# Air-switched magnetic gripper for sheet steel

## Who needs it and why
Sheet-metal shops load presses and welding jigs by robot. Their blanks are thin and stacked, and there is little room round them. They need a small magnetic gripper for the robot's wrist, switched by compressed air.

## What it must do
- Carry 0.75 kg, with a pull-off force of five times the load on flat, clean, thick steel.
- Hold 25 N sideways on clean, dry steel.
- Take one 0.6 mm blank, 200 mm square, off a stack.
- Switch either way within 0.3 s at any supply from 2.1 to 10 bar.
- Keep its state, gripping or released, when air and power fail.
- Tell the robot which state it is in.

## Limits
- Within 35 x 40 mm in plan and 80 mm high, without air fittings and cable.
- At most 230 g, with everything that hangs on it.
- Shop dust and oil mist. Faces that touch the steel must be replaceable.
- 1,000 a year.

## What it must fit
- **Air:** two lines from a valve that keeps its last position, with G1/8 fittings on 6 mm studs.
- **Signals:** 12 to 30 V DC, M12 A-coded socket, four pins.
- **Top face**, seen from above with the air ports toward the viewer, angles counter-clockwise from the right: blind G1/8 in the middle; two M5 on a 22 mm circle at 35° and 215°; two 3 mm dowels on a 17.6 mm circle at 135° and 345°.
- **The three sides without ports:** a pattern 15.5 mm wide, 16 and 43 mm below the top face. M4 at upper left and lower right, 3 mm dowels at the other two corners.
- **Underside:** four M2.5 for accessories, 16 mm left to right by 26.5 mm front to back.

---

## What the load and the air demand

The load weighs 0.75 x 9.81 = 7.4 N, so the pull-off force must reach 37 N. The hard case for the drive is the lowest pressure, 2.1 bar, after the seals have rested and stuck. The hard case for the body is 10 bar. The stack adds an opposite demand: a strong pull on the first sheet and almost none on the second.

The grip must outlast the air supply, so the force comes from a permanent magnet. Air only moves it.

## A strong grip with little flux

The simplest layout lowers the magnet's own steel plates onto the sheet. But the slide then needs an opening at the bottom, which lets in dust, and the faces that wear are part of the magnet pack.

Fixed pole shoes let me close the bottom, and can be changed on their own. I expect about 36 µWb through each from a 15 x 5 x 4 N45 block. Each shoe is 19 x 4.5, with its teeth relieved to lands 0.5 wide between their ends. That leaves 22 mm² a shoe at 1.62 T: 1.62² x 44e-6 / (2 x 1.257e-6) = 46 N. With teeth 1.5 wide over their whole length, the same flux would give 18 N. Small flux also leaves less to reach the second sheet. The 46 N is an estimate across 0.02 of nickel and roughness, still to be tested.

## Lifting the pack with 2.1 bar

The block lies between two mild steel plates in a carrier that slides 10 mm. Close over the shoes it grips; lifted, it releases. I estimate that it clings to the shoes with 20 N and that the seals drag with 14 N, or twice that after a rest.

A 20 bore with an 8 stem lifts with 264 mm² x 0.21 = 55 N. After 20 N of pull and 28 N of drag, 7 N remain. A 16 bore would lift with 32 N and leave 12 N for the seals, which is too little. A larger bore has no room: the drilled ends of the M4 side holes stand 11.3 from the axis.

A spring return would save one air line. But when the air fails, the spring would push the piston out of one of its two states. The cylinder is therefore double-acting.

## Staying put without air

When gripping, the pack's own pull holds it down. When released, a ring magnet in the piston's crown faces a steel washer in the cap across 0.9 mm. I expect 5 N there, about sixteen times the weight of the 32 g slide. The same ring magnet serves the position sensor.

## Stops that set the magnetic gap

If the piston stopped on rubber, the gap over the shoes would change with air pressure. So the carrier's rim lands on the metal floor of the lower housing. A 0.6 web and plates set 0.1 behind the rim make a gap of 0.7. The piston still stands 0.5 clear of the stem guide.

At release a nitrile ring takes the blow. It is cut through by a 1.5 gap. Were it closed, air would press only outside the 16.4 contact circle: 103 mm² x 0.21 = 22 N, against 28 N of drag and 5 N of latch.

## Ports, holes and sensor round the bore

From the face of a 30 square body, a 7.3 deep port would break into the bore. A boss 5 proud gives the depth. Each port opens into the cylinder through a 1 mm hole, which throttles the piston. The bore's ends are widened to 20.6 so that the piston seal can enter at either end without scraping over a hole.

The boss and a lower rib also form the lips of a sensor slot. A bought two-point sensor reads the piston there. Its 2.6 lead leaves upward through a notch in the cap, where the robot's flange must stay clear, and ends in the M12 plug.

The magnet chamber breathes 0.5 cm³ a stroke (50 mm² of stem x 10) through a drilled riser and a sintered bronze disc, which keeps out dust coarser than about 80 µm.

## Sideways hold

Bare lands at a friction of 0.46 would hold 46 x 0.46 = 21 N, which is short. A soft pad round the shoes has 52 nubs, 0.2 proud. They take about 6.5 N of the pull, and at a friction of 1.2 they return more than they cost: 39.5 x 0.46 + 6.5 x 1.2 = 26 N. The pad is TPE of 30 Shore A and snaps onto the nose.

## Shoes that can be changed

Bonded shoes would be hard to replace. These sit in blind pockets, each held by two spring pins that carry 46 / 4 = 11.5 N apiece. The pin holes run right through, so a punch frees a shoe without opening the cylinder. The holes in the shoes lie 0.04 low, so the pins draw each shoe onto its seat.

## Materials and processes at 1,000 a year

The barrel is 6063 extrusion, which brings slot, rib and boss ready-made; a year needs only 37 m plus saw cuts. Cap and lower housing are milled from 6061. Aluminium also keeps the body out of the magnetic circuit, as do the brass stem guide and the 303 stainless carrier. Guide, piston, carrier stem and acetal wear band are turned. Shoes and plates are milled from mild steel and nickel plated, and the shoes are ground in pairs. The pad is injection moulded; the mould halves meet under its lips, so it needs no slides. The bumper is laser-cut from sheet.

Magnets, washer, O-rings, stem bush, pins, dowels, screws, vent disc, ball and sensor are bought.

## Holding 10 bar

Air pushes the cap off with 333 mm² x 1 MPa = 333 N, or 167 N for each of two M3 x 50 screws. Tightened to 1 N m, each clamps with about 1 / (0.2 x 0.003) = 1.7 kN. The screws run through the barrel into the lower housing, so they hold the whole body. The cylinder wall is thinnest, 1.0, at the M4 holes: 1 MPa x 10.3 / 1.0 = 10 MPa, against a yield of about 170.

## Assembly and service

Vent disc, ball and cap dowel go into the barrel. Carrier, magnet pack, stem guide and piston are joined as a cartridge and pushed in from below. The lower housing follows with its shoes pinned; it needs a fixture, because the magnet pulls it in. Then come the cap with washer, bumper and seal, the two screws, the pad, and the sensor from above. Pad, shoes and sensor can be changed with the cylinder closed.

## Check against the brief

- **Pull-off, 37 N:** to be tested. I expect 39.5 N with the pad. Paint 0.05 thick would cut the bare pull to 30 N or less.
- **Sideways, 25 N dry:** to be tested; 26 N expected. On oiled sheet I expect only 6 to 10 N, so the rated load must not hang sideways there. Oil mist is normal in these shops and the load weighs 7.4 N, so the operating instructions have every blank that is not wiped dry carried level, and sped up or braked by at most 4 m/s²: 0.75 x 4 = 3 N, half of the least hold. Whether the buyer's robots can run so gently is still to be asked.
- **One blank off a stack:** to be tested, and marginal. A second blank weighs 1.85 N and feels about 1.7 N when 0.02 away. An oil film could use up the difference; the stack would then need spreader magnets, which the buyer must be asked about.
- **Switching, 0.3 s from 2.1 to 10 bar:** to be tested. At 200 mm/s the stroke takes 0.05 s, but valve delay and filling time have yet to be added, and the 7 N of lifting margin is thin. If the piston sticks, its seals need less squeeze.
- **State kept without air and power:** to be tested, since both holding forces are estimates. The robot's stop must never feed the lower port.
- **State reported:** to be tested. The sensor is taught two points, but the stray field of the magnet pack must not upset it. It sees the piston, not the sheet.
- **Size:** met, 30 x 35 x 70.4 against 35 x 40 x 80.
- **Mass:** not shown yet. About 205 g with sensor, lead and plug leaves 25 g of the 230 for two air fittings and their hoses, which have to be chosen and weighed.
- **Dust and oil mist:** to be tested. The web and the filter disc keep coarse dust from the magnet, but fine dust calls for a finer disc, and oil weakens the pad's grip.
- **Replaceable contact faces:** met: the pad unsnaps and the shoes unpin. But pin holes in shoe and nose at a position of 0.04, and seats at ±0.02, can err by 3 x 0.02 = 0.06 together, more than the 0.04 of draw. The draw must grow beyond that, or the tolerances shrink.
- **1,000 a year:** not shown; machining and assembly hours have to be worked out.
- **Interfaces:** met in place and thread, with two limits. Left of each air port only 0.6 of flat face remains beside the thread, so the seal of the chosen fitting has to be tried there. The M2.5 holes stand 1.75 from the nose, too near for a cap screw's head of 2.25 radius until the nose gets notches over 0.5 deep, and accessories there replace the pad. Bare lands hold only 21 N sideways, so the operating instructions allow only accessories that bring soft nubs like the pad's, and the hold of each has to be tested.

design.py (build123d, millimetres) builds the pieces and their assembly, and ends with product, the parts list, where each made piece names the folder of its shop programs. Its other words: bodies: what moves as one, the first standing still; joins: how the copies of a body hold; joints: a tree, each at 0 in the pose drawn; flexible: thin and springy; stops: copies that meet at the end of a range; cables: drawn only; order: each copy with the way it comes from, and how far; show: about six seconds of the product at work; stands: false if it is held, hung or bolted down; mounted: what a wall, door or bench holds; carries: the load of its use; yearly: how many are made in a year; spec: the ratings, loads, sizes and flows of such a product; drives: what moves each axis; tools: tool points with their payload; tolerances: datums, sizes and fits that matter, by piece. Part 1 of 2:

FILE: design.py
"""Air-switched permanent-magnet gripper, 30 mm square, with friction pad and slot sensor.

Air at the upper port drives a piston down, which lowers a magnet pack close over two pole shoes: ON.
Air at the lower port lifts the pack clear: OFF. It stands here at OFF, its ports toward -y.
"""

import math

from build123d import *


# ---- Threads: major diameter, pitch, tap drill
M2_5 = (2.5, 0.45, 2.05)
M3 = (3, 0.5, 2.5)
M4 = (4, 0.7, 3.3)
M5 = (5, 0.8, 4.2)
G1_8 = (9.728, 0.907, 8.8)  # ISO 228 pipe thread, 28 to the inch
M12 = 12  # x 1, on the plug
POINT = 118  # angle of a drill's point
MOUTH = 0.2  # chamfer at a hole's mouth
REAM_STOCK = 0.2  # a reamed hole is drilled so much smaller
REAM_RUN = 0.6  # and so much deeper

# ---- Body
SIDE = 30
CORNER = 1
CAP_H = 11
BARREL_H = 37
HOUSING_H = 15.4
NOSE_H = 6.5
SHOE_PROUD = 0.3
NUB_H = 0.2
Z_NOSE = NUB_H + SHOE_PROUD
Z_SHOULDER = Z_NOSE + NOSE_H
Z_BARREL = Z_SHOULDER + HOUSING_H
Z_CAP = Z_BARREL + BARREL_H
Z_TOP = Z_CAP + CAP_H
TIE = 11.7
TIES = [(TIE, -TIE), (-TIE, TIE)]
TIE_HOLE = 3.2
TIE_L = 50
TIE_THREAD, TIE_DRILLED = 6.5, 8
HEAD_SEAT_D, HEAD_SEAT_DEPTH = 5.8, 3.2
DOWEL_D, DOWEL_L = 2.5, 6
DOWEL_AT, DOWEL_KEY = 12, 1.5  # one stands off the diagonal, so that the lower housing fits one way only
DOWELS = [(DOWEL_AT, DOWEL_AT), (DOWEL_KEY - DOWEL_AT, -DOWEL_AT)]  # locate the barrel on the lower housing
CAP_DOWEL = (12.7, 0)  # clocks the cap on its spigot
DOWEL_TIGHT, DOWEL_FREE = DOWEL_D - 0.02, DOWEL_D + 0.04  # reamed for the m6 pin's pressed and sliding ends
DOWEL_DEPTH, DOWEL_ROOM = 3.5, 3

# ---- Cylinder
BORE = 20  # H8
STROKE = 10
BORE_LEAD = (0.35, 0.6)  # 30 degree lead-in for the seals: across, along
END_BORE, END_BORE_DEPTH = 20.6, 8  # the throttles open into these wider ends, where the piston seal passes clear of them
SPIGOT_D = END_BORE - 0.08  # cap and stem guide
RING_GROOVE_D, RING_GROOVE_W = 18.2, 2  # squeezes a 1.5 cord by 20 %
RING_ID, RING_CORD = 18, 1.5
EDGE = 0.3  # chamfer on edges that are handled or led in
BUMPER_D, BUMPER_ID, BUMPER_T = 17, 13, 1.5  # the OFF stop
BUMPER_SEAT = 1  # depth of its seat
BUMPER_GAP = 1.5  # lets the air reach the middle of the piston
GLUE = 0.05  # bond line

# ---- Top cap: the robot's mounting face
MOUNT_THREAD, MOUNT_DRILLED = 7, 8.5  # blind G1/8 in the middle
TOP_M5_PCD, TOP_M5_ANGLES = 22, (35, 215)
TOP_M5_THREAD, TOP_M5_DRILLED = 6, 7.5
TOP_PIN_PCD, TOP_PIN_ANGLES = 17.6, (135, -15)
TOP_PIN_D, TOP_PIN_DEPTH = 3.1, 5
NOTCH_W = 7
SPIGOT_H = 5
CAP_RING_AT = 2  # middle of the O-ring, under the joint face
LATCH_D, LATCH_ID, LATCH_T = 15, 5.3, 1  # ISO 7093 M5 washer
LATCH_SEAT = BUMPER_SEAT + LATCH_T  # it lies behind the bumper
LATCH_GAP = 0.9  # to the ring magnet at OFF, which then holds with 5 N

# ---- Barrel
RIB_PROUD = 2
BOSS_PROUD = 5
BOSS_LEFT = -0.4  # edge of the port face
FLANK = 10  # degrees, on rib and boss
PROFILE_R = 0.3
SLOT_X = -4.5  # standard T-slot for cylinder sensors
SLOT_W, SLOT_MOUTH, SLOT_H = 6.5, 5.2, 3.2
SLOT_FLOOR = -12
BOSS_Y = -SIDE / 2 - BOSS_PROUD
PORT_X = 5.5
PORT_ON, PORT_OFF = 30, 7  # above the barrel's foot
PORT = (*G1_8[:2], 8.6)  # G1/8 on a small core; cut with a single point, since a tap's lead has no room
PORT_THREAD = 6  # in full form, for a push-in fitting's 6 long stud
PORT_DEPTH, PORT_R = 7.3, 1  # flat floor; its round corner leaves 0.9 of wall to the tie hole
THROTTLE_D, THROTTLE_DEPTH, THROTTLE_MOUTH = 1, 4.5, 0.7  # countersunk, square through each port's floor
THROTTLE_ASIDE = 1.2  # the lower one is off centre, to leave 1 of wall to the riser
SIDE_PATTERN = (15.5, 27)  # side mounts, in the middle of three faces
SIDE_THREAD, SIDE_DRILLED = 4, 5.5
SIDE_PIN_D, SIDE_PIN_DEPTH = 3, 3
VENT_AT = (4, 17.5)  # x, and height above the barrel's foot
VENT_D, VENT_SUNK = 6.9, 0.8
VENT_T, VENT_PRESS = 2, 0.1  # the disc is so much larger than its seat
VENT_GRAIN, VENT_GRAINS, VENT_RELIEF = 0.6, 64, 0.04
PLENUM_D, PLENUM_DEPTH = 5.5, 4.5  # behind the vent disc
RISER_AT, RISER_D, RISER_H = (6.8, -10.7), 2, 23.2  # breather from the magnet chamber
LINK_AT = (PORT_X, VENT_AT[1])  # from the plenum into the flank of the riser, and as wide
BALL_AT, BALL_D = (PORT_X, 23), 1.6  # closes the rinsing hole at the riser's blind end
BALL_HOLE, BALL_SUNK = 1.5, 0.9
FLANGE_SEAT_D, FLANGE_SEAT_DEPTH = 22.4, 1.1

# ---- Lower housing and pole shoes
SHOULDER_EDGE = 0.5
NOSE = 23
GROOVE_FROM, GROOVE_W, GROOVE_DEPTH = 3, 2, 1.2  # hold the pad; from the nose's face
FOOT_PATTERN = (16, 26.5)  # M2.5 accessory holes in the shoulder
FOOT_THREAD, FOOT_DRILLED = 5, 7
CHAMBER = (18, 16)  # pocket in which the carrier slides
CHAMBER_R = 3.2
BREATHER_DEPTH = 1  # groove from the chamber to the riser
SHOE_L, SHOE_W, SHOE_H, SHOE_R = 19, 4.5, 3.8, 0.8
SHOE_PITCH = 8
SHOE_PLAY = 0.05  # on each side, dry, so that a worn shoe comes out
SHOE_SEAT = SHOE_H - SHOE_PROUD  # depth of its blind pocket
WEB = 0.6  # shuts the chamber over the shoes, and is their seat
CHAMBER_FLOOR = SHOE_SEAT + WEB  # the ON stop: the carrier's rim lands on it
TOOTH_GAP, TOOTH_H = 1.5, 0.6
LAND_W, LAND_H, LAND_END = 0.5, 0.4, 0.3  # between their ends the teeth are relieved to narrow lands, which grip with little flux
RELIEF = (SHOE_L - 2 * LAND_END, SHOE_W - 2 * LAND_W)
SHOE_PIN_Z = 1.5  # above the nose's face
PIN_DRAW = 0.04  # the shoe's hole lies so much lower, so that the pins pull it onto its seat
PIN_ZONE, SEAT_BAND = 0.04, 0.02  # position of these holes in shoe and nose, and plus or minus on the seats, so that the draw holds
PIN_D, PIN_L, PIN_WALL, PIN_TAPER, PIN_SLOT = 1.5, 5, 0.3, 0.35, 0.18  # ISO 8752 spring pin

# ---- Magnet pack and carrier
# At ON it pulls thick steel with 52 N across 0.012 of nickel and roughness under the lands, and with 46 N across 0.02.
# A second 0.6 sheet feels 1.7 N at 0.02 under the first and 1 N at 0.05; a 200 square blank weighs 1.85 N.
MAGNET_L, MAGNET_T, MAGNET_H = 15, 4, 5  # N45, 1.35 T, magnetised through its thickness
PLATE_T, PLATE_H, PLATE_R = 4, 5.2, 1.6
PLATE_PIN_Z = 2.7  # above the plate's working face
PLATE_SUNK = 0.1  # behind the carrier's rim; with the web it makes the gap to the shoes, 0.7 at any air pressure
NEST_DEPTH = PLATE_H + PLATE_SUNK
CARRIER_D, CARRIER_H = 20, 6.8  # at OFF it stays 1 under the stem guide
CARRIER_PLAY = 0.2  # at each flat
CARRIER_FLATS = tuple(size - 2 * CARRIER_PLAY for size in CHAMBER)
NEST_PLAY = 0.12  # on each side of the pack, filled with epoxy
NEST = (MAGNET_L + 2 * NEST_PLAY, MAGNET_T + 2 * PLATE_T + 2 * NEST_PLAY)
STEM_D = 8
STEM_PLAY = 0.03
STEM_ROOT = 0.5
STEM_THREAD, STEM_DRILLED = 6.2, 7.5

# ---- Stem guide
FLANGE_D, FLANGE_T = FLANGE_SEAT_D - 0.2, FLANGE_SEAT_DEPTH - 0.15
GUIDE_BODY_H, GUIDE_H = 5.8, 10  # the OFF air enters above the body
GUIDE_RING_AT = 3.6
GUIDE_HUB_D, GUIDE_CLEAR = 17, 0.5  # at ON the piston stays so far over the hub
BUSH_D, BUSH_L = 10, 6  # its seat is H7
BUSH_PRESS, BUSH_WIDE = 0.025, 0.03  # as sold it is so much larger outside (r7) and inside (E7); pressing closes the bore by 0.02
GLAND_BORE, GLAND_D, GLAND_AT = 8.2, 10.6, 2  # stem seal, outboard of the bush; squeezes its cord by 12 %

# ---- Piston
PISTON_D, PISTON_H = 19.7, 11
PISTON_SKIRT = 8.5  # the ON air enters above it
SEAL_ID, SEAL_CORD = 16, 2
SEAL_GROOVE_D, SEAL_GROOVE_W, SEAL_AT = 16.5, 2.5, 2.25  # squeezes the cord by 12 %
BAND_D, BAND_ID, BAND_W, BAND_GAP = BORE - 0.1, 18, 2.8, 1
BAND_GROOVE_D, BAND_GROOVE_W, BAND_AT = 17.98, 3, 6
SOCKET_DEPTH = 5.5  # the stem's end stops on its floor
SOCKET_SEAL_D, SOCKET_SEAL_AT = 10.4, 2.2  # a second stem seal, squeezed by 19 %, shuts the way past the screw
SCREW_HOLE, PISTON_SCREW_L = 3.4, 8
RING_MAGNET_D, RING_MAGNET_ID, RING_MAGNET_T = 12, 6, 3
CROWN_POCKET_D, CROWN_POCKET_DEPTH = RING_MAGNET_D + 0.2, RING_MAGNET_T + LATCH_GAP - BUMPER_T

# ---- The slide at OFF
Z_PISTON = Z_BARREL + GUIDE_H + GUIDE_CLEAR + STROKE
Z_CARRIER = Z_NOSE + CHAMBER_FLOOR + STROKE
Z_PLATES = Z_CARRIER + PLATE_SUNK
CARRIER_L = Z_PISTON + SOCKET_DEPTH - Z_CARRIER
Z_CROWN = Z_PISTON + PISTON_H - CROWN_POCKET_DEPTH

# ---- Friction pad, a wearing part in a tacky grade of 30 Shore A
# Its flat-topped nubs take 6.5 N of a pull of 46 N, and leave 39.5 N on the lands.
PAD, PAD_CORNER, PAD_DRAFT = 29, 0.7, 0.5
LIP_DEPTH, LIP_PLAY, LIP_LEAD = 1, 0.05, 0.7
NUB_D, NUB_TOP = 1, 0.7
NUB_ROW, NUB_PITCH, NUB_COUNT = 13, 2.2, 11

# ---- Sensor, from its screw end up; its face looks toward -y
SENSOR_L, SENSOR_W, SENSOR_H = 40, 6.2, 4.3
SENSOR_SEAT = 0.3  # flat under the screw's dome
DOME_D, DOME_H, DOME_R, DOME_ROOM = 5.8, 1.7, 3.2, 6.8
STUD_D, STUD_H, STUD_HEX, STUD_SLOT = 2.8, 0.7, 1.5, 0.5
BUTTON_AT, BUTTON_D, BUTTON_H = 16, 2.6, 1
BEZEL_D, BEZEL_ID, BUTTON_WELL = 5, 3.6, 1.2
COLLAR = 0.4  # by which button, bezel and lights are anchored in the body
LIGHTS_AT = (9.4, 25)
LIGHT_D, LIGHT_TIP, LIGHT_DEPTH = 1.8, 1.8, 0.8
BOOT_L, BOOT_FOOT, BOOT_TIP = 3.4, (5, 3.9), (4, 3.5)
CABLE_D, CABLE_IN = 2.6, 3.4  # the lead, and how far it runs into the plug
LABEL_W, LABEL_L, LABEL_T, LABEL_R = 9.6, 8.6, 0.2, 1.2
LABEL_AT, LABEL_ALONG, LABEL_OUT = (-8.8, -11.2, 87.6), (-0.38, 0.3, 0.87), (-0.8, 0.35, -0.47)

# ---- M12 x 1 A-coded plug (IEC 61076-2-101), from its mating face back
PLUG_L = 45
PLUG_AT, PLUG_TURN = (80, 28), -13
INSERT_D, INSERT_BORE, INSERT_DEPTH = 10.2, 8.4, 9
INSERT_NECK, INSERT_TO, NUT_PLAY = 9.6, 20, 0.1  # the nut turns on the neck; the end is moulded in
NUT_FROM, NUT_NECK, NUT_THREAD, NUT_RELIEF = 1.5, 10.8, (3, 9), 0.12
KNURL_D, KNURL_FROM, KNURL_TO = 14.6, 11, 16
KNURL_TEETH, KNURL_TWIST = 24, 30
GRIP_D, GRIP_TO, GRIP_EDGE = 14, 28, 0.6
GRIP_GROOVES, GRIP_GROOVE_R, GRIP_RELIEF = (19, 22, 25), 3, 0.15
TAIL = [(30.5, 12.4), (30.5, 12), (33, 11), (33, 10.4), (37, 8.4), (42, 7), (42, 8.4), (PLUG_L, 5.6)]  # distance, diameter
CONTACT_D, CONTACT_PCD, CONTACT_L, KEY_D = 1, 5, 7, 1.4
CUP_D, CUP_L = 1.8, 4  # the contact's crimp cup, moulded in

FOOT = (Align.CENTER, Align.CENTER, Align.MIN)
HEAD = (Align.CENTER, Align.CENTER, Align.MAX)


def on_circle(diameter, angles):
    return [(diameter / 2 * math.cos(math.radians(a)), diameter / 2 * math.sin(math.radians(a))) for a in angles]


def dome_radius(diameter, height):
    return (diameter**2 / 4 + height**2) / (2 * height)


SENSOR_R = dome_radius(SENSOR_W, SENSOR_H / 2)
SENSOR_Y = SLOT_FLOOR - SLOT_H + math.sqrt(SENSOR_R**2 - SLOT_MOUTH**2 / 4) - SENSOR_R + SENSOR_H / 2  # its flanks bear under the slot's lips
SHANK_L = SLOT_FLOOR - SENSOR_Y + SENSOR_SEAT  # of its M2.5 screw, down to the slot's floor
TOP_M5 = on_circle(TOP_M5_PCD, TOP_M5_ANGLES)
TOP_PINS = on_circle(TOP_PIN_PCD, TOP_PIN_ANGLES)
SIDE_NORMALS = [(1, 0, 0), (0, 1, 0), (-1, 0, 0)]
SIDE_THREADS = [(-k * SIDE_PATTERN[0] / 2, k * SIDE_PATTERN[1] / 2) for k in (1, -1)]  # upper left and lower right
SIDE_PINS = [(-u, v) for u, v in SIDE_THREADS]
FOOT_HOLES = [(i * FOOT_PATTERN[0] / 2, j * FOOT_PATTERN[1] / 2) for i, j in ((1, 1), (-1, 1), (-1, -1), (1, -1))]
CONTACTS = [(x, y, INSERT_DEPTH) for x, y in on_circle(CONTACT_PCD, (45, 135, 225, 315))]
SHOES_Y = (SHOE_PITCH / 2, -SHOE_PITCH / 2)
PORTS = [(PORT_X, height) for height in (PORT_OFF, PORT_ON)]
THROTTLES = [(PORT_X - THROTTLE_ASIDE, PORT_OFF), (PORT_X, PORT_ON)]
RISER_DEPTH = RISER_AT[1] - BOSS_Y  # of its axis, under the port face
SHOE_HOLE_Z = SHOE_PROUD + SHOE_PIN_Z - PIN_DRAW


# ---------------------------------------------------------------- Features that several pieces share
def point_of(diameter):
    """Length of a drill's point."""
    return diameter / 2 / math.tan(math.radians(POINT / 2))


def hole(*steps, mouth=MOUTH, flat=False):
    """A hole down from z = 0, in steps of (diameter, depth), with a chamfered mouth and a drill's point."""
    first, last = steps[0][0] / 2, steps[-1]
    outline, top = [(0, 0)] + [(first + mouth, 0)] * bool(mouth), mouth
    for diameter, depth in steps:
        outline += [(diameter / 2, -top), (diameter / 2, -depth)]
        top = depth
    with BuildPart() as room:
        with BuildSketch(Plane.XZ):
            Polygon(*(outline + [(0, -last[1] - (0 if flat else point_of(last[0])))])[::-1], align=None)
        revolve(axis=Axis.Z)
    return room.part


def tapped(thread, depth, drilled, flat=False):
    return hole((thread[0], depth), (thread[2], drilled), flat=flat)


def pilot_of(diameter):
    """The stock drill that goes before a reamer."""
    return round(diameter - REAM_STOCK, 1)


def reamed(diameter, depth, mouth=EDGE):
    return hole((diameter, depth), (pilot_of(diameter), depth + REAM_RUN), mouth=mouth)


def square(side, corner):
    with BuildSketch() as outline:
        Rectangle(side, side)
        chamfer(outline.vertices(), corner)
    return outline.sketch


def ring(outer, inner, width):
    """A ring about z, its middle at z = 0."""
    with BuildPart() as band:
        Cylinder(outer / 2, width)
        Cylinder(inner / 2, width, mode=Mode.SUBTRACT)
    return band.part


def rim(part, diameter, z):
    """The round edges of that diameter at that height."""
    return part.edges().filter_by(GeomType.CIRCLE).filter_by(lambda e: abs(e.radius - diameter / 2) < 1e-3 and abs(e.arc_center.Z - z) < 1e-3)


def side_plane(normal):
    """A mounting face of the barrel as seen from outside, with its origin in the middle."""
    out = Vector(normal)
    return Plane(out * SIDE / 2 + Vector(0, 0, BARREL_H / 2), x_dir=Vector(0, 0, 1).cross(out), z_dir=out)


# ---------------------------------------------------------------- Body
def make_top_cap():
    """Origin in the middle of the face that lies on the barrel."""
    with BuildPart() as cap:
        extrude(square(SIDE, CORNER), CAP_H)
        chamfer(cap.edges().group_by(Axis.Z)[-1], MOUTH)
        with Locations((SLOT_X, SLOT_FLOOR, 0)):  # notch for the sensor and its lead
            Box(NOTCH_W, SIDE, CAP_H, align=(Align.CENTER, Align.MAX, Align.MIN), mode=Mode.SUBTRACT)

        Cylinder(SPIGOT_D / 2, SPIGOT_H, align=HEAD)  # sealed spigot
        chamfer(rim(cap, SPIGOT_D, -SPIGOT_H), EDGE)
        with Locations((0, 0, -CAP_RING_AT)):
            add(ring(END_BORE, RING_GROOVE_D, RING_GROOVE_W), mode=Mode.SUBTRACT)
        with Locations(Plane.XY.offset(-SPIGOT_H).reverse()):  # seats of bumper and latch washer
            add(hole((BUMPER_D + 2 * GLUE, BUMPER_SEAT), (LATCH_D + 2 * GLUE, LATCH_SEAT), mouth=EDGE, flat=True), mode=Mode.SUBTRACT)
        with Locations(Plane((*CAP_DOWEL, 0), z_dir=(0, 0, -1))):
            add(reamed(DOWEL_FREE, DOWEL_ROOM), mode=Mode.SUBTRACT)

        with Locations((0, 0, CAP_H)):
            add(tapped(G1_8, MOUNT_THREAD, MOUNT_DRILLED), mode=Mode.SUBTRACT)
            with Locations(*TOP_M5):
                add(tapped(M5, TOP_M5_THREAD, TOP_M5_DRILLED), mode=Mode.SUBTRACT)
            with Locations(*TOP_PINS):
                add(reamed(TOP_PIN_D, TOP_PIN_DEPTH, MOUTH), mode=Mode.SUBTRACT)
            with Locations(*TIES):
                add(hole((HEAD_SEAT_D, HEAD_SEAT_DEPTH), (TIE_HOLE, CAP_H), mouth=0, flat=True), mode=Mode.SUBTRACT)
    return cap.part


def barrel_profile():
    """The barrel's section: a square with a port boss and a rib, which form the lips of a T-slot."""
    half, flat, lean = SIDE / 2, SIDE / 2 - CORNER, math.tan(math.radians(FLANK))
    rib_y, lip_y = -half - RIB_PROUD, SLOT_FLOOR - SLOT_H
    lips = [(SLOT_X + k * SLOT_MOUTH / 2, lip_y) for k in (-1, 1)]
    with BuildSketch() as profile:
        Polygon(
            (half, -flat), (half, flat), (flat, half), (-flat, half), (-half, flat), (-half, -flat),
            (-flat, -half), (-flat + RIB_PROUD * lean, rib_y), (lips[0][0], rib_y), lips[0],
            (SLOT_X - SLOT_W / 2, lip_y), (SLOT_X - SLOT_W / 2, SLOT_FLOOR), (SLOT_X + SLOT_W / 2, SLOT_FLOOR), (SLOT_X + SLOT_W / 2, lip_y),
            lips[1], (lips[1][0], rib_y), (BOSS_LEFT - (BOSS_PROUD - RIB_PROUD) * lean, rib_y), (BOSS_LEFT, BOSS_Y),
            (flat - BOSS_PROUD * lean, BOSS_Y), (flat, -half),
            align=None,
        )
        fillet([v for v in profile.vertices() if BOSS_Y < v.Y < -half - EDGE or v.Y == SLOT_FLOOR], PROFILE_R)
        chamfer(profile.vertices().group_by(Axis.Y)[0], MOUTH)  # the port face is milled, for the fittings' seals
    return profile.sketch


def port_hole():
    """Down from z = 0: the thread, and a run-out that rounds into the floor."""
    with BuildPart() as port:
        Cylinder(PORT[2] / 2, PORT_DEPTH, align=HEAD)
        fillet(rim(port, PORT[2], -PORT_DEPTH), PORT_R)
        add(hole((PORT[0], PORT_THREAD), flat=True))
    return port.part


def make_barrel():
    """Origin on the cylinder's axis, at the barrel's foot."""
    with BuildPart() as barrel:
        extrude(barrel_profile(), BARREL_H)
        Cylinder(BORE / 2, BARREL_H, align=FOOT, mode=Mode.SUBTRACT)
        Cylinder(FLANGE_SEAT_D / 2, FLANGE_SEAT_DEPTH, align=FOOT, mode=Mode.SUBTRACT)
        for end, mouth in ((Plane.XY.offset(BARREL_H), 0), (Plane.XY.reverse(), FLANGE_SEAT_DEPTH)):
            with Locations(end):
                Cylinder(END_BORE / 2, END_BORE_DEPTH, align=HEAD, mode=Mode.SUBTRACT)
                for diameter, depth, step in ((END_BORE, mouth, BORE_LEAD[0]), (BORE, END_BORE_DEPTH, (END_BORE - BORE) / 2)):
                    with Locations((0, 0, -depth)):  # lead-ins for the end seal and the piston seal
                        Cone(diameter / 2, diameter / 2 + step, step * BORE_LEAD[1] / BORE_LEAD[0], align=HEAD, mode=Mode.SUBTRACT)
        with Locations((0, 0, BARREL_H)), Locations(*TIES):
            add(hole((TIE_HOLE, BARREL_H), mouth=EDGE), mode=Mode.SUBTRACT)
        with Locations((*CAP_DOWEL, BARREL_H)):
            add(reamed(DOWEL_TIGHT, DOWEL_DEPTH), mode=Mode.SUBTRACT)
        with Locations(*[Plane((x, y, 0), z_dir=(0, 0, -1)) for x, y in DOWELS]):
            add(reamed(DOWEL_FREE, DOWEL_ROOM), mode=Mode.SUBTRACT)

        with Locations(*[side_plane(normal) for normal in SIDE_NORMALS]):
            with Locations(*SIDE_THREADS):
                add(tapped(M4, SIDE_THREAD, SIDE_DRILLED), mode=Mode.SUBTRACT)
            with Locations(*SIDE_PINS):
                add(reamed(SIDE_PIN_D, SIDE_PIN_DEPTH, MOUTH), mode=Mode.SUBTRACT)

        with Locations(Plane.XZ.offset(-BOSS_Y)):
            with Locations(*PORTS):
                add(port_hole(), mode=Mode.SUBTRACT)
            with Locations((0, 0, -PORT_DEPTH)), Locations(*THROTTLES):
                add(hole((THROTTLE_D, THROTTLE_DEPTH), mouth=THROTTLE_MOUTH), mode=Mode.SUBTRACT)
            with Locations(VENT_AT):
                add(hole((VENT_D, VENT_SUNK + VENT_T), (PLENUM_D, PLENUM_DEPTH), flat=True), mode=Mode.SUBTRACT)
            with Locations(BALL_AT):
                add(hole((BALL_HOLE, RISER_DEPTH)), mode=Mode.SUBTRACT)
            with Locations(LINK_AT):
                add(hole((RISER_D, RISER_DEPTH), mouth=0), mode=Mode.SUBTRACT)
        with Locations(Plane((*RISER_AT, 0), z_dir=(0, 0, -1))):
            add(hole((RISER_D, RISER_H), mouth=0), mode=Mode.SUBTRACT)
    return barrel.part


def make_lower_housing():
    """Origin in the middle of the nose's face."""
    top = NOSE_H + HOUSING_H
    with BuildPart() as housing:
        extrude(Plane.XY.offset(NOSE_H) * square(SIDE, CORNER), HOUSING_H)
        chamfer(housing.edges().group_by(Axis.Z)[0], SHOULDER_EDGE)
        extrude(square(NOSE, CORNER), NOSE_H)
        with Locations((0, 0, GROOVE_FROM)), GridLocations(NOSE, 0, 2, 1):
            Box(2 * GROOVE_DEPTH, NOSE, GROOVE_W, align=FOOT, mode=Mode.SUBTRACT)

        with BuildSketch(Plane.XY.offset(CHAMBER_FLOOR)):  # magnet chamber
            RectangleRounded(*CHAMBER, CHAMBER_R)
        extrude(amount=top, mode=Mode.SUBTRACT)
        chamfer(housing.faces().sort_by(Axis.Z)[-1].inner_wires()[0].edges(), EDGE)
        with BuildSketch(Plane.XY.offset(top)):
            with Locations((RISER_AT[0], RISER_AT[1] / 2)):
                SlotCenterToCenter(-RISER_AT[1], RISER_D, rotation=90)
        extrude(amount=-BREATHER_DEPTH, mode=Mode.SUBTRACT)
        with BuildSketch():  # pockets for the shoes
            with GridLocations(0, SHOE_PITCH, 1, 2):
                RectangleRounded(SHOE_L + 2 * SHOE_PLAY, SHOE_W + 2 * SHOE_PLAY, SHOE_R)
        extrude(amount=SHOE_SEAT, mode=Mode.SUBTRACT)
        chamfer([edge for slot in housing.faces().sort_by(Axis.Z)[0].inner_wires() for edge in slot.edges()], EDGE)
        with Locations(*[(0, y, SHOE_PIN_Z) for y in SHOES_Y]):
            Cylinder(PIN_D / 2, NOSE, rotation=(0, 90, 0), mode=Mode.SUBTRACT)

        with Locations((0, 0, top)):
            with Locations(*TIES):
                add(tapped(M3, TIE_THREAD, TIE_DRILLED), mode=Mode.SUBTRACT)
            with Locations(*DOWELS):
                add(reamed(DOWEL_TIGHT, DOWEL_DEPTH), mode=Mode.SUBTRACT)
        with Locations(*[Plane((x, y, NOSE_H), z_dir=(0, 0, -1)) for x, y in FOOT_HOLES]):
            add(hole((M2_5[0], FOOT_THREAD), (M2_5[2], FOOT_DRILLED), mouth=0), mode=Mode.SUBTRACT)
    return housing.part


def make_pole_shoe():
    """Ground on lands and back. Origin in the middle of the plane of its lands."""
    with BuildPart() as shoe:
        with BuildSketch():
            RectangleRounded(SHOE_L, SHOE_W, SHOE_R)
        extrude(amount=SHOE_H)
        Box(SHOE_L, TOOTH_GAP, TOOTH_H, align=FOOT, mode=Mode.SUBTRACT)
        with BuildSketch():
            SlotOverall(*RELIEF)
        extrude(amount=LAND_H, mode=Mode.SUBTRACT)
        with Locations((0, 0, SHOE_HOLE_Z)):  # right through, so that a punch drives both pins out
            Cylinder(PIN_D / 2, SHOE_L, rotation=(0, 90, 0), mode=Mode.SUBTRACT)
    return shoe.part


def make_friction_pad():
    """Origin under its middle, level with the tips of the nubs."""
    lip_from, lip_to = Z_NOSE + GROOVE_FROM + LIP_PLAY, Z_NOSE + GROOVE_FROM + GROOVE_W - LIP_PLAY
    wall, tip = NOSE / 2, NOSE / 2 - LIP_DEPTH
    with BuildPart() as pad:
        extrude(Plane.XY.offset(Z_SHOULDER) * square(PAD, PAD_CORNER), NUB_H - Z_SHOULDER, taper=PAD_DRAFT)
        extrude(square(NOSE, CORNER), Z_SHOULDER, mode=Mode.SUBTRACT)
        with BuildSketch(Plane.XZ):  # two lips with a lead-in snap into the nose's grooves
            Polygon((wall, lip_from), (wall, lip_to), (tip + LIP_LEAD, lip_to), (tip, lip_to - LIP_LEAD), (tip, lip_from), align=None)
            mirror(about=Plane.YZ)
        extrude(amount=NOSE / 2, both=True)
        with PolarLocations(0, 4):  # nubs
            row = [(NUB_ROW, (k - NUB_COUNT // 2) * NUB_PITCH) for k in range(NUB_COUNT)]
            with Locations(*row, (NUB_ROW, NUB_ROW), (NUB_ROW - NUB_D, NUB_ROW - NUB_D)):
                Cone(NUB_TOP / 2, NUB_D / 2, NUB_H, align=FOOT)
    return pad.part


def make_stem_guide():
    """Closes the cylinder below. Origin in the middle of its underside."""
    with BuildPart() as guide:
        Cylinder(FLANGE_D / 2, FLANGE_T, align=FOOT)
        Cylinder(SPIGOT_D / 2, GUIDE_BODY_H, align=FOOT)
        Cylinder(GUIDE_HUB_D / 2, GUIDE_H, align=FOOT)
        chamfer(rim(guide, SPIGOT_D, GUIDE_BODY_H) + rim(guide, GUIDE_HUB_D, GUIDE_H), EDGE)
        with Locations((0, 0, GUIDE_RING_AT)):
            add(ring(END_BORE, RING_GROOVE_D, RING_GROOVE_W), mode=Mode.SUBTRACT)
        with Locations((0, 0, GUIDE_H)):
            add(hole((BUSH_D, BUSH_L), (GLAND_BORE, GUIDE_H), mouth=EDGE, flat=True), mode=Mode.SUBTRACT)
        chamfer(rim(guide, GLAND_BORE, 0), EDGE)
        with Locations((0, 0, GLAND_AT)):
            Cylinder(GLAND_D / 2, RING_GROOVE_W, mode=Mode.SUBTRACT)
    return guide.part


def make_piston():
    """Origin in the middle of its underside."""
    with BuildPart() as piston:
        Cylinder(PISTON_D / 2, PISTON_SKIRT, align=FOOT)
        Cylinder(BUMPER_D / 2, PISTON_H, align=FOOT)
        chamfer(rim(piston, PISTON_D, 0) + rim(piston, PISTON_D, PISTON_SKIRT) + rim(piston, BUMPER_D, PISTON_H), EDGE)
        with Locations((0, 0, SEAL_AT)):
            add(ring(BORE, SEAL_GROOVE_D, SEAL_GROOVE_W), mode=Mode.SUBTRACT)
        with Locations((0, 0, BAND_AT)):
            add(ring(BORE, BAND_GROOVE_D, BAND_GROOVE_W), mode=Mode.SUBTRACT)
        with Locations(Plane.XY.reverse()):
            add(hole((STEM_D, SOCKET_DEPTH), (SCREW_HOLE, PISTON_H), mouth=EDGE, flat=True), mode=Mode.SUBTRACT)
        with Locations((0, 0, SOCKET_SEAL_AT)):
            Cylinder(SOCKET_SEAL_D / 2, RING_GROOVE_W, mode=Mode.SUBTRACT)
        with Locations((0, 0, PISTON_H)):
            add(hole((CROWN_POCKET_D, CROWN_POCKET_DEPTH), mouth=EDGE, flat=True), mode=Mode.SUBTRACT)
    return piston.part


def make_magnet_carrier():
    """Non-magnetic cup for the pack, in one piece with the stem. Origin in the middle of the cup's rim."""
    stem = STEM_D - STEM_PLAY
    with BuildPart() as carrier:
        Cylinder(CARRIER_D / 2, CARRIER_H, align=FOOT)
        Box(*CARRIER_FLATS, CARRIER_H, align=FOOT, mode=Mode.INTERSECT)
        Cylinder(stem / 2, CARRIER_L, align=FOOT)
        fillet(rim(carrier, stem, CARRIER_H), STEM_ROOT)
        chamfer(rim(carrier, stem, CARRIER_L), *BORE_LEAD, reference=carrier.faces().sort_by(Axis.Z)[-1])
        with BuildSketch():
            RectangleRounded(*NEST, PLATE_R)
        extrude(amount=NEST_DEPTH, mode=Mode.SUBTRACT)
        chamfer(carrier.faces().sort_by(Axis.Z)[0].inner_wires()[0].edges(), EDGE)
        with Locations((0, 0, PLATE_SUNK + PLATE_PIN_Z)):
            Cylinder(PIN_D / 2, CARRIER_D, rotation=(90, 0, 0), mode=Mode.SUBTRACT)
        with Locations((0, 0, CARRIER_L)):
            add(tapped(M3, STEM_THREAD, STEM_DRILLED), mode=Mode.SUBTRACT)
    return carrier.part


def make_pole_plate():
    """Origin in the middle of its working face; the magnet lies on its -y side."""
    with BuildPart() as plate:
        with BuildSketch() as plan:
            Rectangle(MAGNET_L, PLATE_T)
            fillet(plan.vertices().group_by(Axis.Y)[-1], PLATE_R)
        extrude(amount=PLATE_H)
        with Locations((0, 0, PLATE_PIN_Z)):
            Cylinder(PIN_D / 2, PLATE_T, rotation=(90, 0, 0), mode=Mode.SUBTRACT)
    return plate.part


def make_wear_band():
    """Split, so that it springs into the piston's groove."""
    with BuildPart() as band:
        add(ring(BAND_D, BAND_ID, BAND_W))
        with Locations((BAND_D / 2, 0, 0)):
            Box(BAND_D / 2, BAND_GAP, BAND_W, mode=Mode.SUBTRACT)
    return band.part


def make_bumper():
    with BuildPart() as bumper:
        with BuildSketch():
            Circle(BUMPER_D / 2)
            Circle(BUMPER_ID / 2, mode=Mode.SUBTRACT)
            Rectangle(BUMPER_D, BUMPER_GAP, align=(Align.MIN, Align.CENTER), mode=Mode.SUBTRACT)
        extrude(amount=BUMPER_T)
    return bumper.part


# ---------------------------------------------------------------- Standard parts
def make_cap_screw(length):
    """ISO 4762 M3."""
    head_d, head_h, key, socket = 5.5, 3, 2.5, 1.65
    with BuildPart() as screw:
        Cylinder(head_d / 2, head_h, align=FOOT)
        Cylinder(M3[0] / 2, length, align=HEAD)
        chamfer(rim(screw, head_d, head_h) + rim(screw, M3[0], -length), EDGE)
        with BuildSketch(Plane.XY.offset(head_h)):
            RegularPolygon(key / 2, 6, major_radius=False)
        extrude(amount=-socket, mode=Mode.SUBTRACT)
    return screw.part


def make_dowel():
    with BuildPart() as dowel:
        Cylinder(DOWEL_D / 2, DOWEL_L, align=FOOT)
        chamfer(dowel.edges().filter_by(GeomType.CIRCLE), DOWEL_D / 10)
    return dowel.part


def make_spring_pin():
    with BuildPart() as pin:
        Cylinder(PIN_D / 2, PIN_L, align=HEAD)
        chamfer(pin.edges().filter_by(GeomType.CIRCLE), PIN_TAPER, PIN_WALL / 2, reference=pin.faces().filter_by(GeomType.CYLINDER)[0])
        Cylinder(PIN_D / 2 - PIN_WALL, PIN_L, align=HEAD, mode=Mode.SUBTRACT)
        Box(PIN_SLOT, PIN_D, PIN_L, align=(Align.CENTER, Align.MAX, Align.MAX), mode=Mode.SUBTRACT)
    return pin.part


def make_o_ring(bore, cord):
    with BuildPart() as seal:
        Torus((bore + cord) / 2, cord / 2)
    return seal.part


def make_stem_bush():
    with BuildPart() as bush:
        Cylinder((BUSH_D + BUSH_PRESS) / 2, BUSH_L, align=FOOT)
        Cylinder((STEM_D + BUSH_WIDE) / 2, BUSH_L, align=FOOT, mode=Mode.SUBTRACT)
        chamfer(bush.edges().filter_by(GeomType.CIRCLE), EDGE)
    return bush.part


def make_latch_washer():
    with BuildPart() as washer:
        Cylinder(LATCH_D / 2, LATCH_T, align=FOOT)
        Cylinder(LATCH_ID / 2, LATCH_T, align=FOOT, mode=Mode.SUBTRACT)
    return washer.part


def make_ring_magnet():
    with BuildPart() as magnet:
        Cylinder(RING_MAGNET_D / 2, RING_MAGNET_T, align=FOOT)
        Cylinder(RING_MAGNET_ID / 2, RING_MAGNET_T, align=FOOT, mode=Mode.SUBTRACT)
        fillet(magnet.edges().filter_by(GeomType.CIRCLE), MOUTH)
    return magnet.part


def make_block_magnet():
    with BuildPart() as magnet:
        Box(MAGNET_L, MAGNET_T, MAGNET_H, align=FOOT)
        chamfer(magnet.edges(), MOUTH)
    return magnet.part


def make_ball():
    with BuildPart() as ball:
        Sphere(BALL_D / 2)
    return ball.part


def make_vent_disc():
    """Its outer face lies on z = 0."""
    spread, golden, grain_r = (VENT_D - VENT_GRAIN) / 2, 137.5, dome_radius(VENT_GRAIN, VENT_RELIEF)
    with BuildPart() as disc:
        Cylinder((VENT_D + VENT_PRESS) / 2, VENT_T, align=HEAD)
        chamfer(rim(disc, VENT_D + VENT_PRESS, -VENT_T), EDGE)
        grains = [on_circle(2 * spread * math.sqrt((k + 1) / VENT_GRAINS), [k * golden])[0] for k in range(VENT_GRAINS)]
        with Locations((0, 0, VENT_RELIEF - grain_r)), Locations(*grains):
            Sphere(grain_r, arc_size1=60, align=None)
    return disc.part


# ---------------------------------------------------------------- Sensor unit
LIGHT_PLACES = [Location((0, 0, LIGHTS_AT[0]), (0, 180, 0)), Location((0, 0, LIGHTS_AT[1]))]
BUTTON_PLANE = Plane((0, BUTTON_WELL - SENSOR_H / 2, BUTTON_AT), z_dir=(0, -1, 0))
SCREW_PLANE = Plane((0, -SENSOR_SEAT, SENSOR_W / 2), x_dir=(1, 0, 1), z_dir=(0, -1, 0))


def sensor_blank():
    """The sensor's lens-shaped bar, with a round lower end."""
    with BuildPart() as bar:
        with BuildSketch():
            with BuildLine():
                for k in (1, -1):
                    ThreePointArc((-SENSOR_W / 2, 0), (0, k * SENSOR_H / 2), (SENSOR_W / 2, 0))
            make_face()
        extrude(amount=SENSOR_L)
        with BuildSketch(Plane.XZ):
            with Locations((0, SENSOR_L)):
                SlotOverall(2 * SENSOR_L, SLOT_W, rotation=90)
        extrude(amount=SENSOR_H, both=True, mode=Mode.INTERSECT)
    return bar.part


def make_sensor_light():
    """A drop-shaped window, its tip toward +z, level with the sensor's face."""
    floor = Plane.XZ.offset(SENSOR_H / 2 - LIGHT_DEPTH)
    touch = LIGHT_D**2 / 4 / LIGHT_TIP
    across = math.sqrt(LIGHT_D**2 / 4 - touch**2)
    with BuildPart() as light:
        with BuildSketch(floor):
            Circle(LIGHT_D / 2)
            Polygon((-across, touch), (across, touch), (0, LIGHT_TIP), align=None)
        extrude(amount=SENSOR_H)
        with Locations(floor):
            Cylinder(LIGHT_D / 2 + COLLAR, COLLAR, align=HEAD)
        with Locations((0, 0, -SENSOR_L / 2)):
            add(sensor_blank(), mode=Mode.INTERSECT)
    return light.part


def make_teach_button():
    with BuildPart() as button:
        Cylinder(BEZEL_ID / 2 + COLLAR, COLLAR, align=HEAD)
        Cylinder(BEZEL_ID / 2, BUTTON_WELL / 2, align=FOOT)
        Cylinder(BUTTON_D / 2, BUTTON_H, align=FOOT)
        fillet(rim(button, BUTTON_D, BUTTON_H), EDGE)
    return button.part


def make_button_bezel():
    """In the sensor's own coordinates, since its face follows the sensor's."""
    with BuildPart() as bezel:
        with Locations(BUTTON_PLANE):
            Cylinder(BEZEL_D / 2, SENSOR_H, align=FOOT)
            Cylinder(BEZEL_D / 2 + COLLAR / 2, COLLAR, align=HEAD)
            Cylinder(BEZEL_ID / 2, SENSOR_H, align=FOOT, mode=Mode.SUBTRACT)
            Cylinder(BEZEL_ID / 2 + COLLAR, COLLAR, align=HEAD, mode=Mode.SUBTRACT)
        add(sensor_blank(), mode=Mode.INTERSECT)
    return bezel.part


def make_sensor_boot():
    with BuildPart() as boot:
        for height, (wide, thick) in ((0, BOOT_FOOT), (BOOT_L, BOOT_TIP)):
            with BuildSketch(Plane.XY.offset(height)):
                Ellipse(wide / 2, thick / 2)
        loft()
        fillet(boot.edges().group_by(Axis.Z)[-1], EDGE)
        Cylinder(CABLE_D / 2, BOOT_L, align=FOOT, mode=Mode.SUBTRACT)
        Cylinder(CABLE_D / 2 + COLLAR / 2, BOOT_L, align=HEAD)  # anchored in the sensor
        with Locations((0, 0, -BOOT_L)):
            Cylinder(CABLE_D / 2 + COLLAR, BOOT_L / 2, align=FOOT)
    return boot.part


def make_sensor_body():
    with BuildPart() as body:
        add(sensor_blank())
        with Locations(SCREW_PLANE):
            Cylinder(DOME_ROOM / 2, SENSOR_H, align=FOOT, mode=Mode.SUBTRACT)
            Cylinder(M2_5[0] / 2, SENSOR_H, align=HEAD, mode=Mode.SUBTRACT)
        with Locations(BUTTON_PLANE):
            Cylinder(BEZEL_D / 2, SENSOR_H, align=FOOT, mode=Mode.SUBTRACT)
            Cylinder(BEZEL_D / 2 + COLLAR / 2, COLLAR, align=HEAD, mode=Mode.SUBTRACT)
        with Locations(*LIGHT_PLACES):
            add(make_sensor_light(), mode=Mode.SUBTRACT)
        with Locations((0, 0, SENSOR_L)):
            add(make_sensor_boot(), mode=Mode.SUBTRACT)
    return body.part


def make_sensor_screw():
    """Its tip bears on the slot's floor and lifts the sensor against the lips."""
    with BuildPart() as screw:
        with BuildSketch(Plane.XZ):
            with BuildLine():
                Polyline((STUD_D / 2, DOME_H), (STUD_D / 2, DOME_H + STUD_H), (0, DOME_H + STUD_H), (0, 0), (DOME_D / 2, 0))
                RadiusArc((DOME_D / 2, 0), (STUD_D / 2, DOME_H), -DOME_R)
            make_face()
        revolve(axis=Axis.Z)
        Cylinder(M2_5[0] / 2, SHANK_L, align=HEAD)
        with BuildSketch(Plane.XY.offset(DOME_H + STUD_H)):
            RegularPolygon(STUD_HEX / 2, 6, major_radius=False)
        extrude(amount=-STUD_HEX, mode=Mode.SUBTRACT)
        with Locations((0, 0, DOME_H + STUD_H)):
            Box(DOME_D, STUD_SLOT, STUD_SLOT, align=HEAD, mode=Mode.SUBTRACT)
    return screw.part


def make_cable_label():
    """Wrapped round the lead, which runs along z; the flag points to +x."""
    with BuildPart() as label:
        with BuildSketch(Plane.XZ) as flag:
            Rectangle(LABEL_L, LABEL_W, align=(Align.MIN, Align.CENTER))
            fillet(flag.vertices().group_by(Axis.X)[-1], LABEL_R)
        extrude(amount=LABEL_T, both=True)
        Cylinder(CABLE_D / 2 + LABEL_T, LABEL_W)
        Cylinder(CABLE_D / 2, LABEL_W, mode=Mode.SUBTRACT)
    return label.part


def make_plug_body():
    """The moulded grip and strain relief; like all of the plug, along z from the mating face."""
    with BuildPart() as body:
        with BuildSketch(Plane.XZ):
            Polygon((0, KNURL_TO), (GRIP_D / 2, KNURL_TO), (GRIP_D / 2, GRIP_TO), *[(d / 2, z) for z, d in TAIL], (0, PLUG_L), align=None)
        revolve(axis=Axis.Z)
        fillet(rim(body, GRIP_D, KNURL_TO), GRIP_EDGE)
        with Locations(*[(0, 0, z) for z in GRIP_GROOVES]):
            Torus(GRIP_D / 2 + GRIP_GROOVE_R - GRIP_RELIEF, GRIP_GROOVE_R, mode=Mode.SUBTRACT)
        with Locations((0, 0, PLUG_L)):
            Cylinder(CABLE_D / 2, CABLE_IN, align=HEAD, mode=Mode.SUBTRACT)
        add(make_plug_insert(), mode=Mode.SUBTRACT)
    return body.part


def make_plug_nut():
    crests = [(M12 / 2 - depth, z + rise) for z in range(*NUT_THREAD) for depth, rise in ((0, 0), (NUT_RELIEF, 0.5))]
    runout = (M12 - NUT_NECK) / 2
    long = KNURL_TO - KNURL_FROM
    with BuildSketch(Plane.XY.offset(KNURL_FROM)) as star:
        Polygon(*[on_circle(KNURL_D - 2 * NUT_RELIEF * (k % 2), [180 * k / KNURL_TEETH])[0] for k in range(2 * KNURL_TEETH)], align=None)
    with BuildPart() as nut:
        for twist, how in ((KNURL_TWIST, Mode.ADD), (-KNURL_TWIST, Mode.INTERSECT)):  # diamond knurl
            ridges = Solid.extrude_linear_with_rotation(star.sketch.face(), (0, 0, KNURL_FROM), (0, 0, long), twist)
            add(ridges, rotation=(0, 0, math.copysign(30 / KNURL_TEETH, twist)), mode=how)
        with BuildSketch(Plane.XZ):
            Polygon(
                (0, NUT_FROM), (NUT_NECK / 2, NUT_FROM), (NUT_NECK / 2, NUT_THREAD[0] - runout), *crests,
                (M12 / 2, NUT_THREAD[1]), (NUT_NECK / 2, NUT_THREAD[1] + runout), (NUT_NECK / 2, KNURL_FROM), (0, KNURL_FROM),
                align=None,
            )
        revolve(axis=Axis.Z)
        Cylinder((INSERT_NECK + NUT_PLAY) / 2, KNURL_TO, align=FOOT, mode=Mode.SUBTRACT)
    return nut.part


def make_plug_insert():
    with BuildPart() as insert:
        Cylinder(INSERT_NECK / 2, INSERT_TO, align=FOOT)
        with Locations((0, 0, 0), (0, 0, INSERT_TO - NUT_FROM)):
            Cylinder(INSERT_D / 2, NUT_FROM, align=FOOT)
        fillet(rim(insert, INSERT_D, 0), EDGE)
        Cylinder(INSERT_BORE / 2, INSERT_DEPTH, align=FOOT, mode=Mode.SUBTRACT)
        with Locations((0, (KEY_D / 2 - INSERT_BORE) / 2, NUT_FROM)):  # the key of the A coding
            Cylinder(KEY_D / 2, INSERT_DEPTH, align=FOOT)
        with Locations(*CONTACTS):
            add(make_plug_contact(), mode=Mode.SUBTRACT)
    return insert.part


def make_plug_contact():
    with BuildPart() as contact:
        Cylinder(CONTACT_D / 2, CONTACT_L, align=HEAD)
        fillet(rim(contact, CONTACT_D, -CONTACT_L), EDGE)
        Cylinder(CONTACT_D / 2, CUP_L, align=FOOT)
        with Locations((0, 0, CUP_L / 2)):
            Cylinder(CUP_D / 2, CUP_L, align=FOOT)
    return contact.part

# ---------------------------------------------------------------- Places
SENSOR = Location((SLOT_X, SENSOR_Y, Z_BARREL))
LABEL_WAY = Vector(LABEL_ALONG).normalized()
LABEL = Plane(LABEL_AT, x_dir=LABEL_WAY.cross(Vector(LABEL_OUT)).cross(LABEL_WAY), z_dir=LABEL_WAY).location
PLUG_WAY = Vector(1, 0, 0).rotate(Axis.Z, PLUG_TURN)
PLUG = Plane((*PLUG_AT, KNURL_D / 2), x_dir=(0, 0, 1), z_dir=-PLUG_WAY).location
PORT_FACE = Plane.XZ.offset(-BOSS_Y).location * Location((0, Z_BARREL))
SHOE_PINS = [Plane((k * NOSE / 2, y, Z_NOSE + SHOE_PIN_Z), x_dir=(0, 1, 0), z_dir=(k, 0, 0)).location for k in (1, -1) for y in SHOES_Y]
PLATE_PINS = [Plane((0, k * CARRIER_FLATS[1] / 2, Z_PLATES + PLATE_PIN_Z), x_dir=(1, 0, 0), z_dir=(0, k, 0)).location for k in (1, -1)]

if __name__ == "__main__":
    pole_shoe, pole_plate = make_pole_shoe(), make_pole_plate()
    tie_screw, dowel, spring_pin = make_cap_screw(TIE_L), make_dowel(), make_spring_pin()
    end_seal, stem_seal = make_o_ring(RING_ID, RING_CORD), make_o_ring(STEM_D, RING_CORD)
    light, contact = make_sensor_light(), make_plug_contact()
    assembly = Compound(children=[
        Location((0, 0, Z_BARREL)) * make_barrel(),  # Barrel-1
        Location((0, 0, Z_CAP)) * make_top_cap(),  # Top cap-1
        Location((0, 0, Z_NOSE)) * make_lower_housing(),  # Lower housing-1
        Location((0, 0, 0)) * make_friction_pad(),  # Friction pad-1
        *[Location((0, y, NUB_H)) * pole_shoe for y in SHOES_Y],  # Pole shoe
        *[place * spring_pin for place in SHOE_PINS + PLATE_PINS],  # Spring pin
        *[Location((x, y, Z_TOP - HEAD_SEAT_DEPTH)) * tie_screw for x, y in TIES],  # Tie screw
        *[Location((x, y, Z_BARREL - DOWEL_DEPTH)) * dowel for x, y in DOWELS],  # Dowel
        Location((*CAP_DOWEL, Z_CAP - DOWEL_DEPTH)) * dowel,  # Dowel-3
        PORT_FACE * Location((*VENT_AT, -VENT_SUNK)) * make_vent_disc(),  # Vent disc-1
        PORT_FACE * Location((*BALL_AT, -BALL_SUNK)) * make_ball(),  # Ball plug-1
        Location((0, 0, Z_BARREL)) * make_stem_guide(),  # Stem guide-1
        Location((0, 0, Z_BARREL + GUIDE_H - BUSH_L)) * make_stem_bush(),  # Stem bush-1
        Location((0, 0, Z_BARREL + GLAND_AT)) * stem_seal,  # Stem seal-1
        Location((0, 0, Z_PISTON + SOCKET_SEAL_AT)) * stem_seal,  # Stem seal-2
        Location((0, 0, Z_BARREL + GUIDE_RING_AT)) * end_seal,  # End seal-1
        Location((0, 0, Z_CAP - CAP_RING_AT)) * end_seal,  # End seal-2
        Location((0, 0, Z_CAP - SPIGOT_H + BUMPER_SEAT - BUMPER_T), (0, 0, -90)) * make_bumper(),  # Bumper-1
        Location((0, 0, Z_CAP - SPIGOT_H + BUMPER_SEAT)) * make_latch_washer(),  # Latch washer-1
        Location((0, 0, Z_PISTON)) * make_piston(),  # Piston-1
        Location((0, 0, Z_PISTON + SEAL_AT)) * make_o_ring(SEAL_ID, SEAL_CORD),  # Piston seal-1
        Location((0, 0, Z_PISTON + BAND_AT)) * make_wear_band(),  # Wear band-1
        Location((0, 0, Z_CROWN)) * make_ring_magnet(),  # Ring magnet-1
        Location((0, 0, Z_CROWN)) * make_cap_screw(PISTON_SCREW_L),  # Piston screw-1
        Location((0, 0, Z_CARRIER)) * make_magnet_carrier(),  # Magnet carrier-1
        Location((0, 0, Z_CARRIER + NEST_DEPTH - MAGNET_H)) * make_block_magnet(),  # Block magnet-1
        *[Location((0, 0, Z_PLATES), (0, 0, turn)) * Location((0, (MAGNET_T + PLATE_T) / 2, 0)) * pole_plate for turn in (0, 180)],  # Pole plate
        SENSOR * make_sensor_body(),  # Sensor body-1
        SENSOR * SCREW_PLANE.location * make_sensor_screw(),  # Sensor screw-1
        SENSOR * make_button_bezel(),  # Button bezel-1
        SENSOR * BUTTON_PLANE.location * make_teach_button(),  # Teach button-1
        *[SENSOR * place * light for place in LIGHT_PLACES],  # Sensor light
        SENSOR * Location((0, 0, SENSOR_L)) * make_sensor_boot(),  # Sensor boot-1
        LABEL * make_cable_label(),  # Cable label-1
        PLUG * make_plug_body(),  # Plug body-1
        PLUG * make_plug_nut(),  # Plug nut-1
        PLUG * make_plug_insert(),  # Plug insert-1
        *[PLUG * Location(at) * contact for at in CONTACTS],  # Plug contact
    ])

# ---------------------------------------------------------------- The product
UP, DOWN, FRONT = [0, 0, 1], [0, 0, -1], [0, -1, 0]
SENSOR_UNIT = "magnetic cylinder sensor for T-slot, two taught switching points, 12 to 30 V DC, PNP 100 mA, with 0.3 m lead"
PLUG_UNIT = "moulded cable plug M12 A, 4 pins, straight, 250 V, 4 A"
SENSOR_PARTS = ["Sensor body-1", "Sensor screw-1", "Button bezel-1", "Teach button-1", "Sensor light-1", "Sensor light-2", "Sensor boot-1"]
PLUG_PARTS = ["Plug body-1", "Plug nut-1", "Plug insert-1", *[f"Plug contact-{k}" for k in (1, 2, 3, 4)]]
SWITCH_BAR, TOP_BAR = 2.1, 10
LIFT_AREA = math.pi / 4 * (BORE**2 - STEM_D**2)  # the smaller side of the piston
SEAL_DRAG = 14  # N, of the greased piston and stem seals; twice that after a rest, which leaves 7 N to spare at 2.1 bar
PACK_PULL = 20  # N, with which the pack clings to the shoes at ON on thick steel
RATED, PEAK = (round(LIFT_AREA * bar / 10 - SEAL_DRAG) for bar in (SWITCH_BAR, TOP_BAR))
LEAD = [  # the sensor's lead: place and direction
    ((SLOT_X, SENSOR_Y, Z_BARREL + SENSOR_L), UP),
    ((SLOT_X, SENSOR_Y, Z_BARREL + SENSOR_L + BOOT_L), UP),
    ((-5.1, -13.9, 75.2), (-0.15, 0.1, 0.98)),
    (Vector(LABEL_AT) - LABEL_WAY * LABEL_W / 2, LABEL_WAY),
    (Vector(LABEL_AT) + LABEL_WAY * LABEL_W / 2, LABEL_WAY),
    ((-19.3, -2.1, 101.1), (-0.66, 0.59, 0.47)),
    ((-39.1, 15.1, 106), (-0.76, 0.64, -0.09)),
    ((-57.9, 32.2, 97), (-0.59, 0.6, -0.54)),
    ((-71.5, 48.2, 75.3), (-0.25, 0.42, -0.87)),
    ((-72.8, 55.3, 54.6), (0.16, 0.21, -0.96)),
    ((-63.8, 57.3, 35), (0.62, 0, -0.79)),
    ((-41.3, 54.5, 17.4), (0.89, -0.18, -0.42)),
    ((-5.5, 46.7, 7.8), (0.97, -0.2, -0.1)),
    ((PLUG * Location((0, 0, PLUG_L))).position, PLUG_WAY),
    ((PLUG * Location((0, 0, PLUG_L - CABLE_IN))).position, PLUG_WAY),
]


def thread(size, male, start, way, length):
    return {"male": male, "d": size[0], "pitch": size[1], "from": list(start), "to": list(Vector(start) + Vector(way) * length)}


product = {
    "name": "Pneumatic magnetic gripper D5",
    "yearly": 1000,
    "pieces": {
        "Barrel": {"folder": "barrel", "material": "aluminium 6063-T6", "finish": "#e2bb84 anodised aluminium"},
        "Top cap": {"folder": "top_cap", "material": "aluminium 6061-T6", "finish": "#222224 anodised aluminium"},
        "Lower housing": {"folder": "lower_housing", "material": "aluminium 6061-T6", "finish": "#222224 anodised aluminium"},
        "Friction pad": {"folder": "friction_pad", "material": "TPE", "finish": "#f7e23c plastic"},
        "Pole shoe": {"folder": "pole_shoe", "material": "mild steel S235", "finish": "nickel"},
        "Stem guide": {"folder": "stem_guide", "material": "brass C360", "finish": "brass"},
        "Piston": {"folder": "piston", "material": "aluminium 6061-T6", "finish": "aluminium"},
        "Magnet carrier": {"folder": "magnet_carrier", "material": "stainless steel 303", "finish": "stainless steel"},
        "Pole plate": {"folder": "pole_plate", "material": "mild steel S235", "finish": "nickel"},
        "Wear band": {"folder": "wear_band", "material": "acetal (POM)", "finish": "white plastic", "flexible": True},
        "Bumper": {"folder": "bumper", "material": "rubber NBR", "finish": "black rubber"},
        "Tie screw": {"bought": f"ISO4762 M3x{TIE_L}", "finish": "blackened steel"},  # 1 N m, with thread locker
        "Piston screw": {"bought": f"ISO4762 M3x{PISTON_SCREW_L}", "material": "stainless steel A2", "finish": "stainless steel"},  # 0.7 N m, with thread locker
        "Dowel": {"bought": f"ISO2338 {DOWEL_D}x{DOWEL_L}"},
        "Spring pin": {"bought": "slotted spring pin ISO 8752 1.5 x 5, heavy duty, stainless", "material": "stainless spring steel", "finish": "stainless steel", "grams": 0.04, "flexible": True},
        "Latch washer": {"bought": "large or penny washer ISO7093 M5, 15 x 1, zinc steel", "material": "mild steel", "finish": "zinc steel", "grams": 1.21},
        "Ball plug": {"bought": f"BALL {BALL_D}", "finish": "stainless steel"},
        "Vent disc": {"bought": "sintered bronze breather filter disc 7 x 2, porous, 80 micron", "material": "sintered bronze", "finish": "brass", "grams": 0.4},
        "Stem bush": {"bought": "sintered bronze bush 8 x 10 x 6", "material": "sintered bronze SINT-A50, oil-soaked", "finish": "bronze, brass-coloured", "grams": 1.1},
        "Stem seal": {"bought": f"ORING {STEM_D}x{RING_CORD}", "material": "rubber NBR"},
        "End seal": {"bought": f"ORING {RING_ID}x{RING_CORD}", "material": "rubber NBR"},
        "Piston seal": {"bought": f"ORING {SEAL_ID}x{SEAL_CORD}", "material": "rubber NBR"},
        "Ring magnet": {"bought": "ring magnet 12 x 6 x 3, magnetised along, neodymium", "material": "neodymium magnet", "finish": "nickel", "grams": 1.91},
        "Block magnet": {"bought": "block magnet 15 x 5 x 4, N45, magnetised through 4, neodymium", "material": "neodymium magnet", "finish": "nickel", "grams": 2.25},
        "Sensor body": {"bought": SENSOR_UNIT, "material": "PA12", "finish": "#0a7fe8 plastic", "grams": 1.2, "threads": [thread(M2_5, False, SCREW_PLANE.origin, (0, 1, 0), SENSOR_SEAT + SENSOR_H / 2)]},
        "Sensor screw": {"bought": SENSOR_UNIT, "material": "stainless steel", "finish": "nickel", "grams": 0.3, "threads": [thread(M2_5, True, (0, 0, 0), DOWN, SHANK_L)]},
        "Button bezel": {"bought": SENSOR_UNIT, "material": "PA12", "finish": "#30383c plastic", "grams": 0.01},
        "Teach button": {"bought": SENSOR_UNIT, "material": "PA12", "finish": "#c79a12 plastic", "grams": 0.01},
        "Sensor light": {"bought": SENSOR_UNIT, "material": "PC", "finish": "#454c52 plastic", "grams": 0.003},
        "Sensor boot": {"bought": SENSOR_UNIT, "material": "PA12", "finish": "black plastic", "grams": 0.03},
        "Cable label": {"bought": "wrap-round flag label for cable, 10 wide", "material": "PET", "finish": "#0a96f0 plastic", "grams": 0.06},
        "Plug body": {"bought": PLUG_UNIT, "material": "PVC", "finish": "black plastic", "grams": 4.5},
        "Plug nut": {"bought": PLUG_UNIT, "material": "brass, nickel plated", "finish": "nickel", "grams": 6},
        "Plug insert": {"bought": PLUG_UNIT, "material": "PA66", "finish": "black plastic", "grams": 1.1},
        "Plug contact": {"bought": PLUG_UNIT, "material": "brass, gold plated", "finish": "gold", "grams": 0.05},
    },
    "bodies": {
        "frame": ["Barrel-1"],
        "slide": ["Piston-1", "Piston seal-1", "Stem seal-2", "Wear band-1", "Ring magnet-1", "Piston screw-1", "Magnet carrier-1", "Block magnet-1", "Pole plate-1", "Pole plate-2", "Spring pin-5", "Spring pin-6"],
    },
    "joins": [
        ["Vent disc-1", "Barrel-1", "press"],
        ["Ball plug-1", "Barrel-1", "press"],
        ["Dowel-1", "Lower housing-1", "press"],
        ["Dowel-2", "Lower housing-1", "press"],
        ["Dowel-3", "Barrel-1", "press"],
        *[[f"Spring pin-{k}", "Lower housing-1", "press"] for k in (1, 2, 3, 4)],
        *[[f"Spring pin-{k}", f"Pole shoe-{2 - k % 2}", "press"] for k in (1, 2, 3, 4)],
        ["Friction pad-1", "Lower housing-1", "snap"],
        ["Stem bush-1", "Stem guide-1", "press"],
        ["Bumper-1", "Top cap-1", "glue"],
        ["Latch washer-1", "Top cap-1", "glue"],
        ["Ring magnet-1", "Piston-1", "glue"],
        ["Wear band-1", "Piston-1", "snap"],
        ["Block magnet-1", "Magnet carrier-1", "glue"],
        *[[f"Pole plate-{k}", "Block magnet-1", "magnet"] for k in (1, 2)],
        *[[f"Pole plate-{k}", "Magnet carrier-1", "glue"] for k in (1, 2)],
        *[[f"Spring pin-{k}", "Magnet carrier-1", "press"] for k in (5, 6)],
        *[[f"Spring pin-{k}", f"Pole plate-{k - 4}", "press"] for k in (5, 6)],
    ],
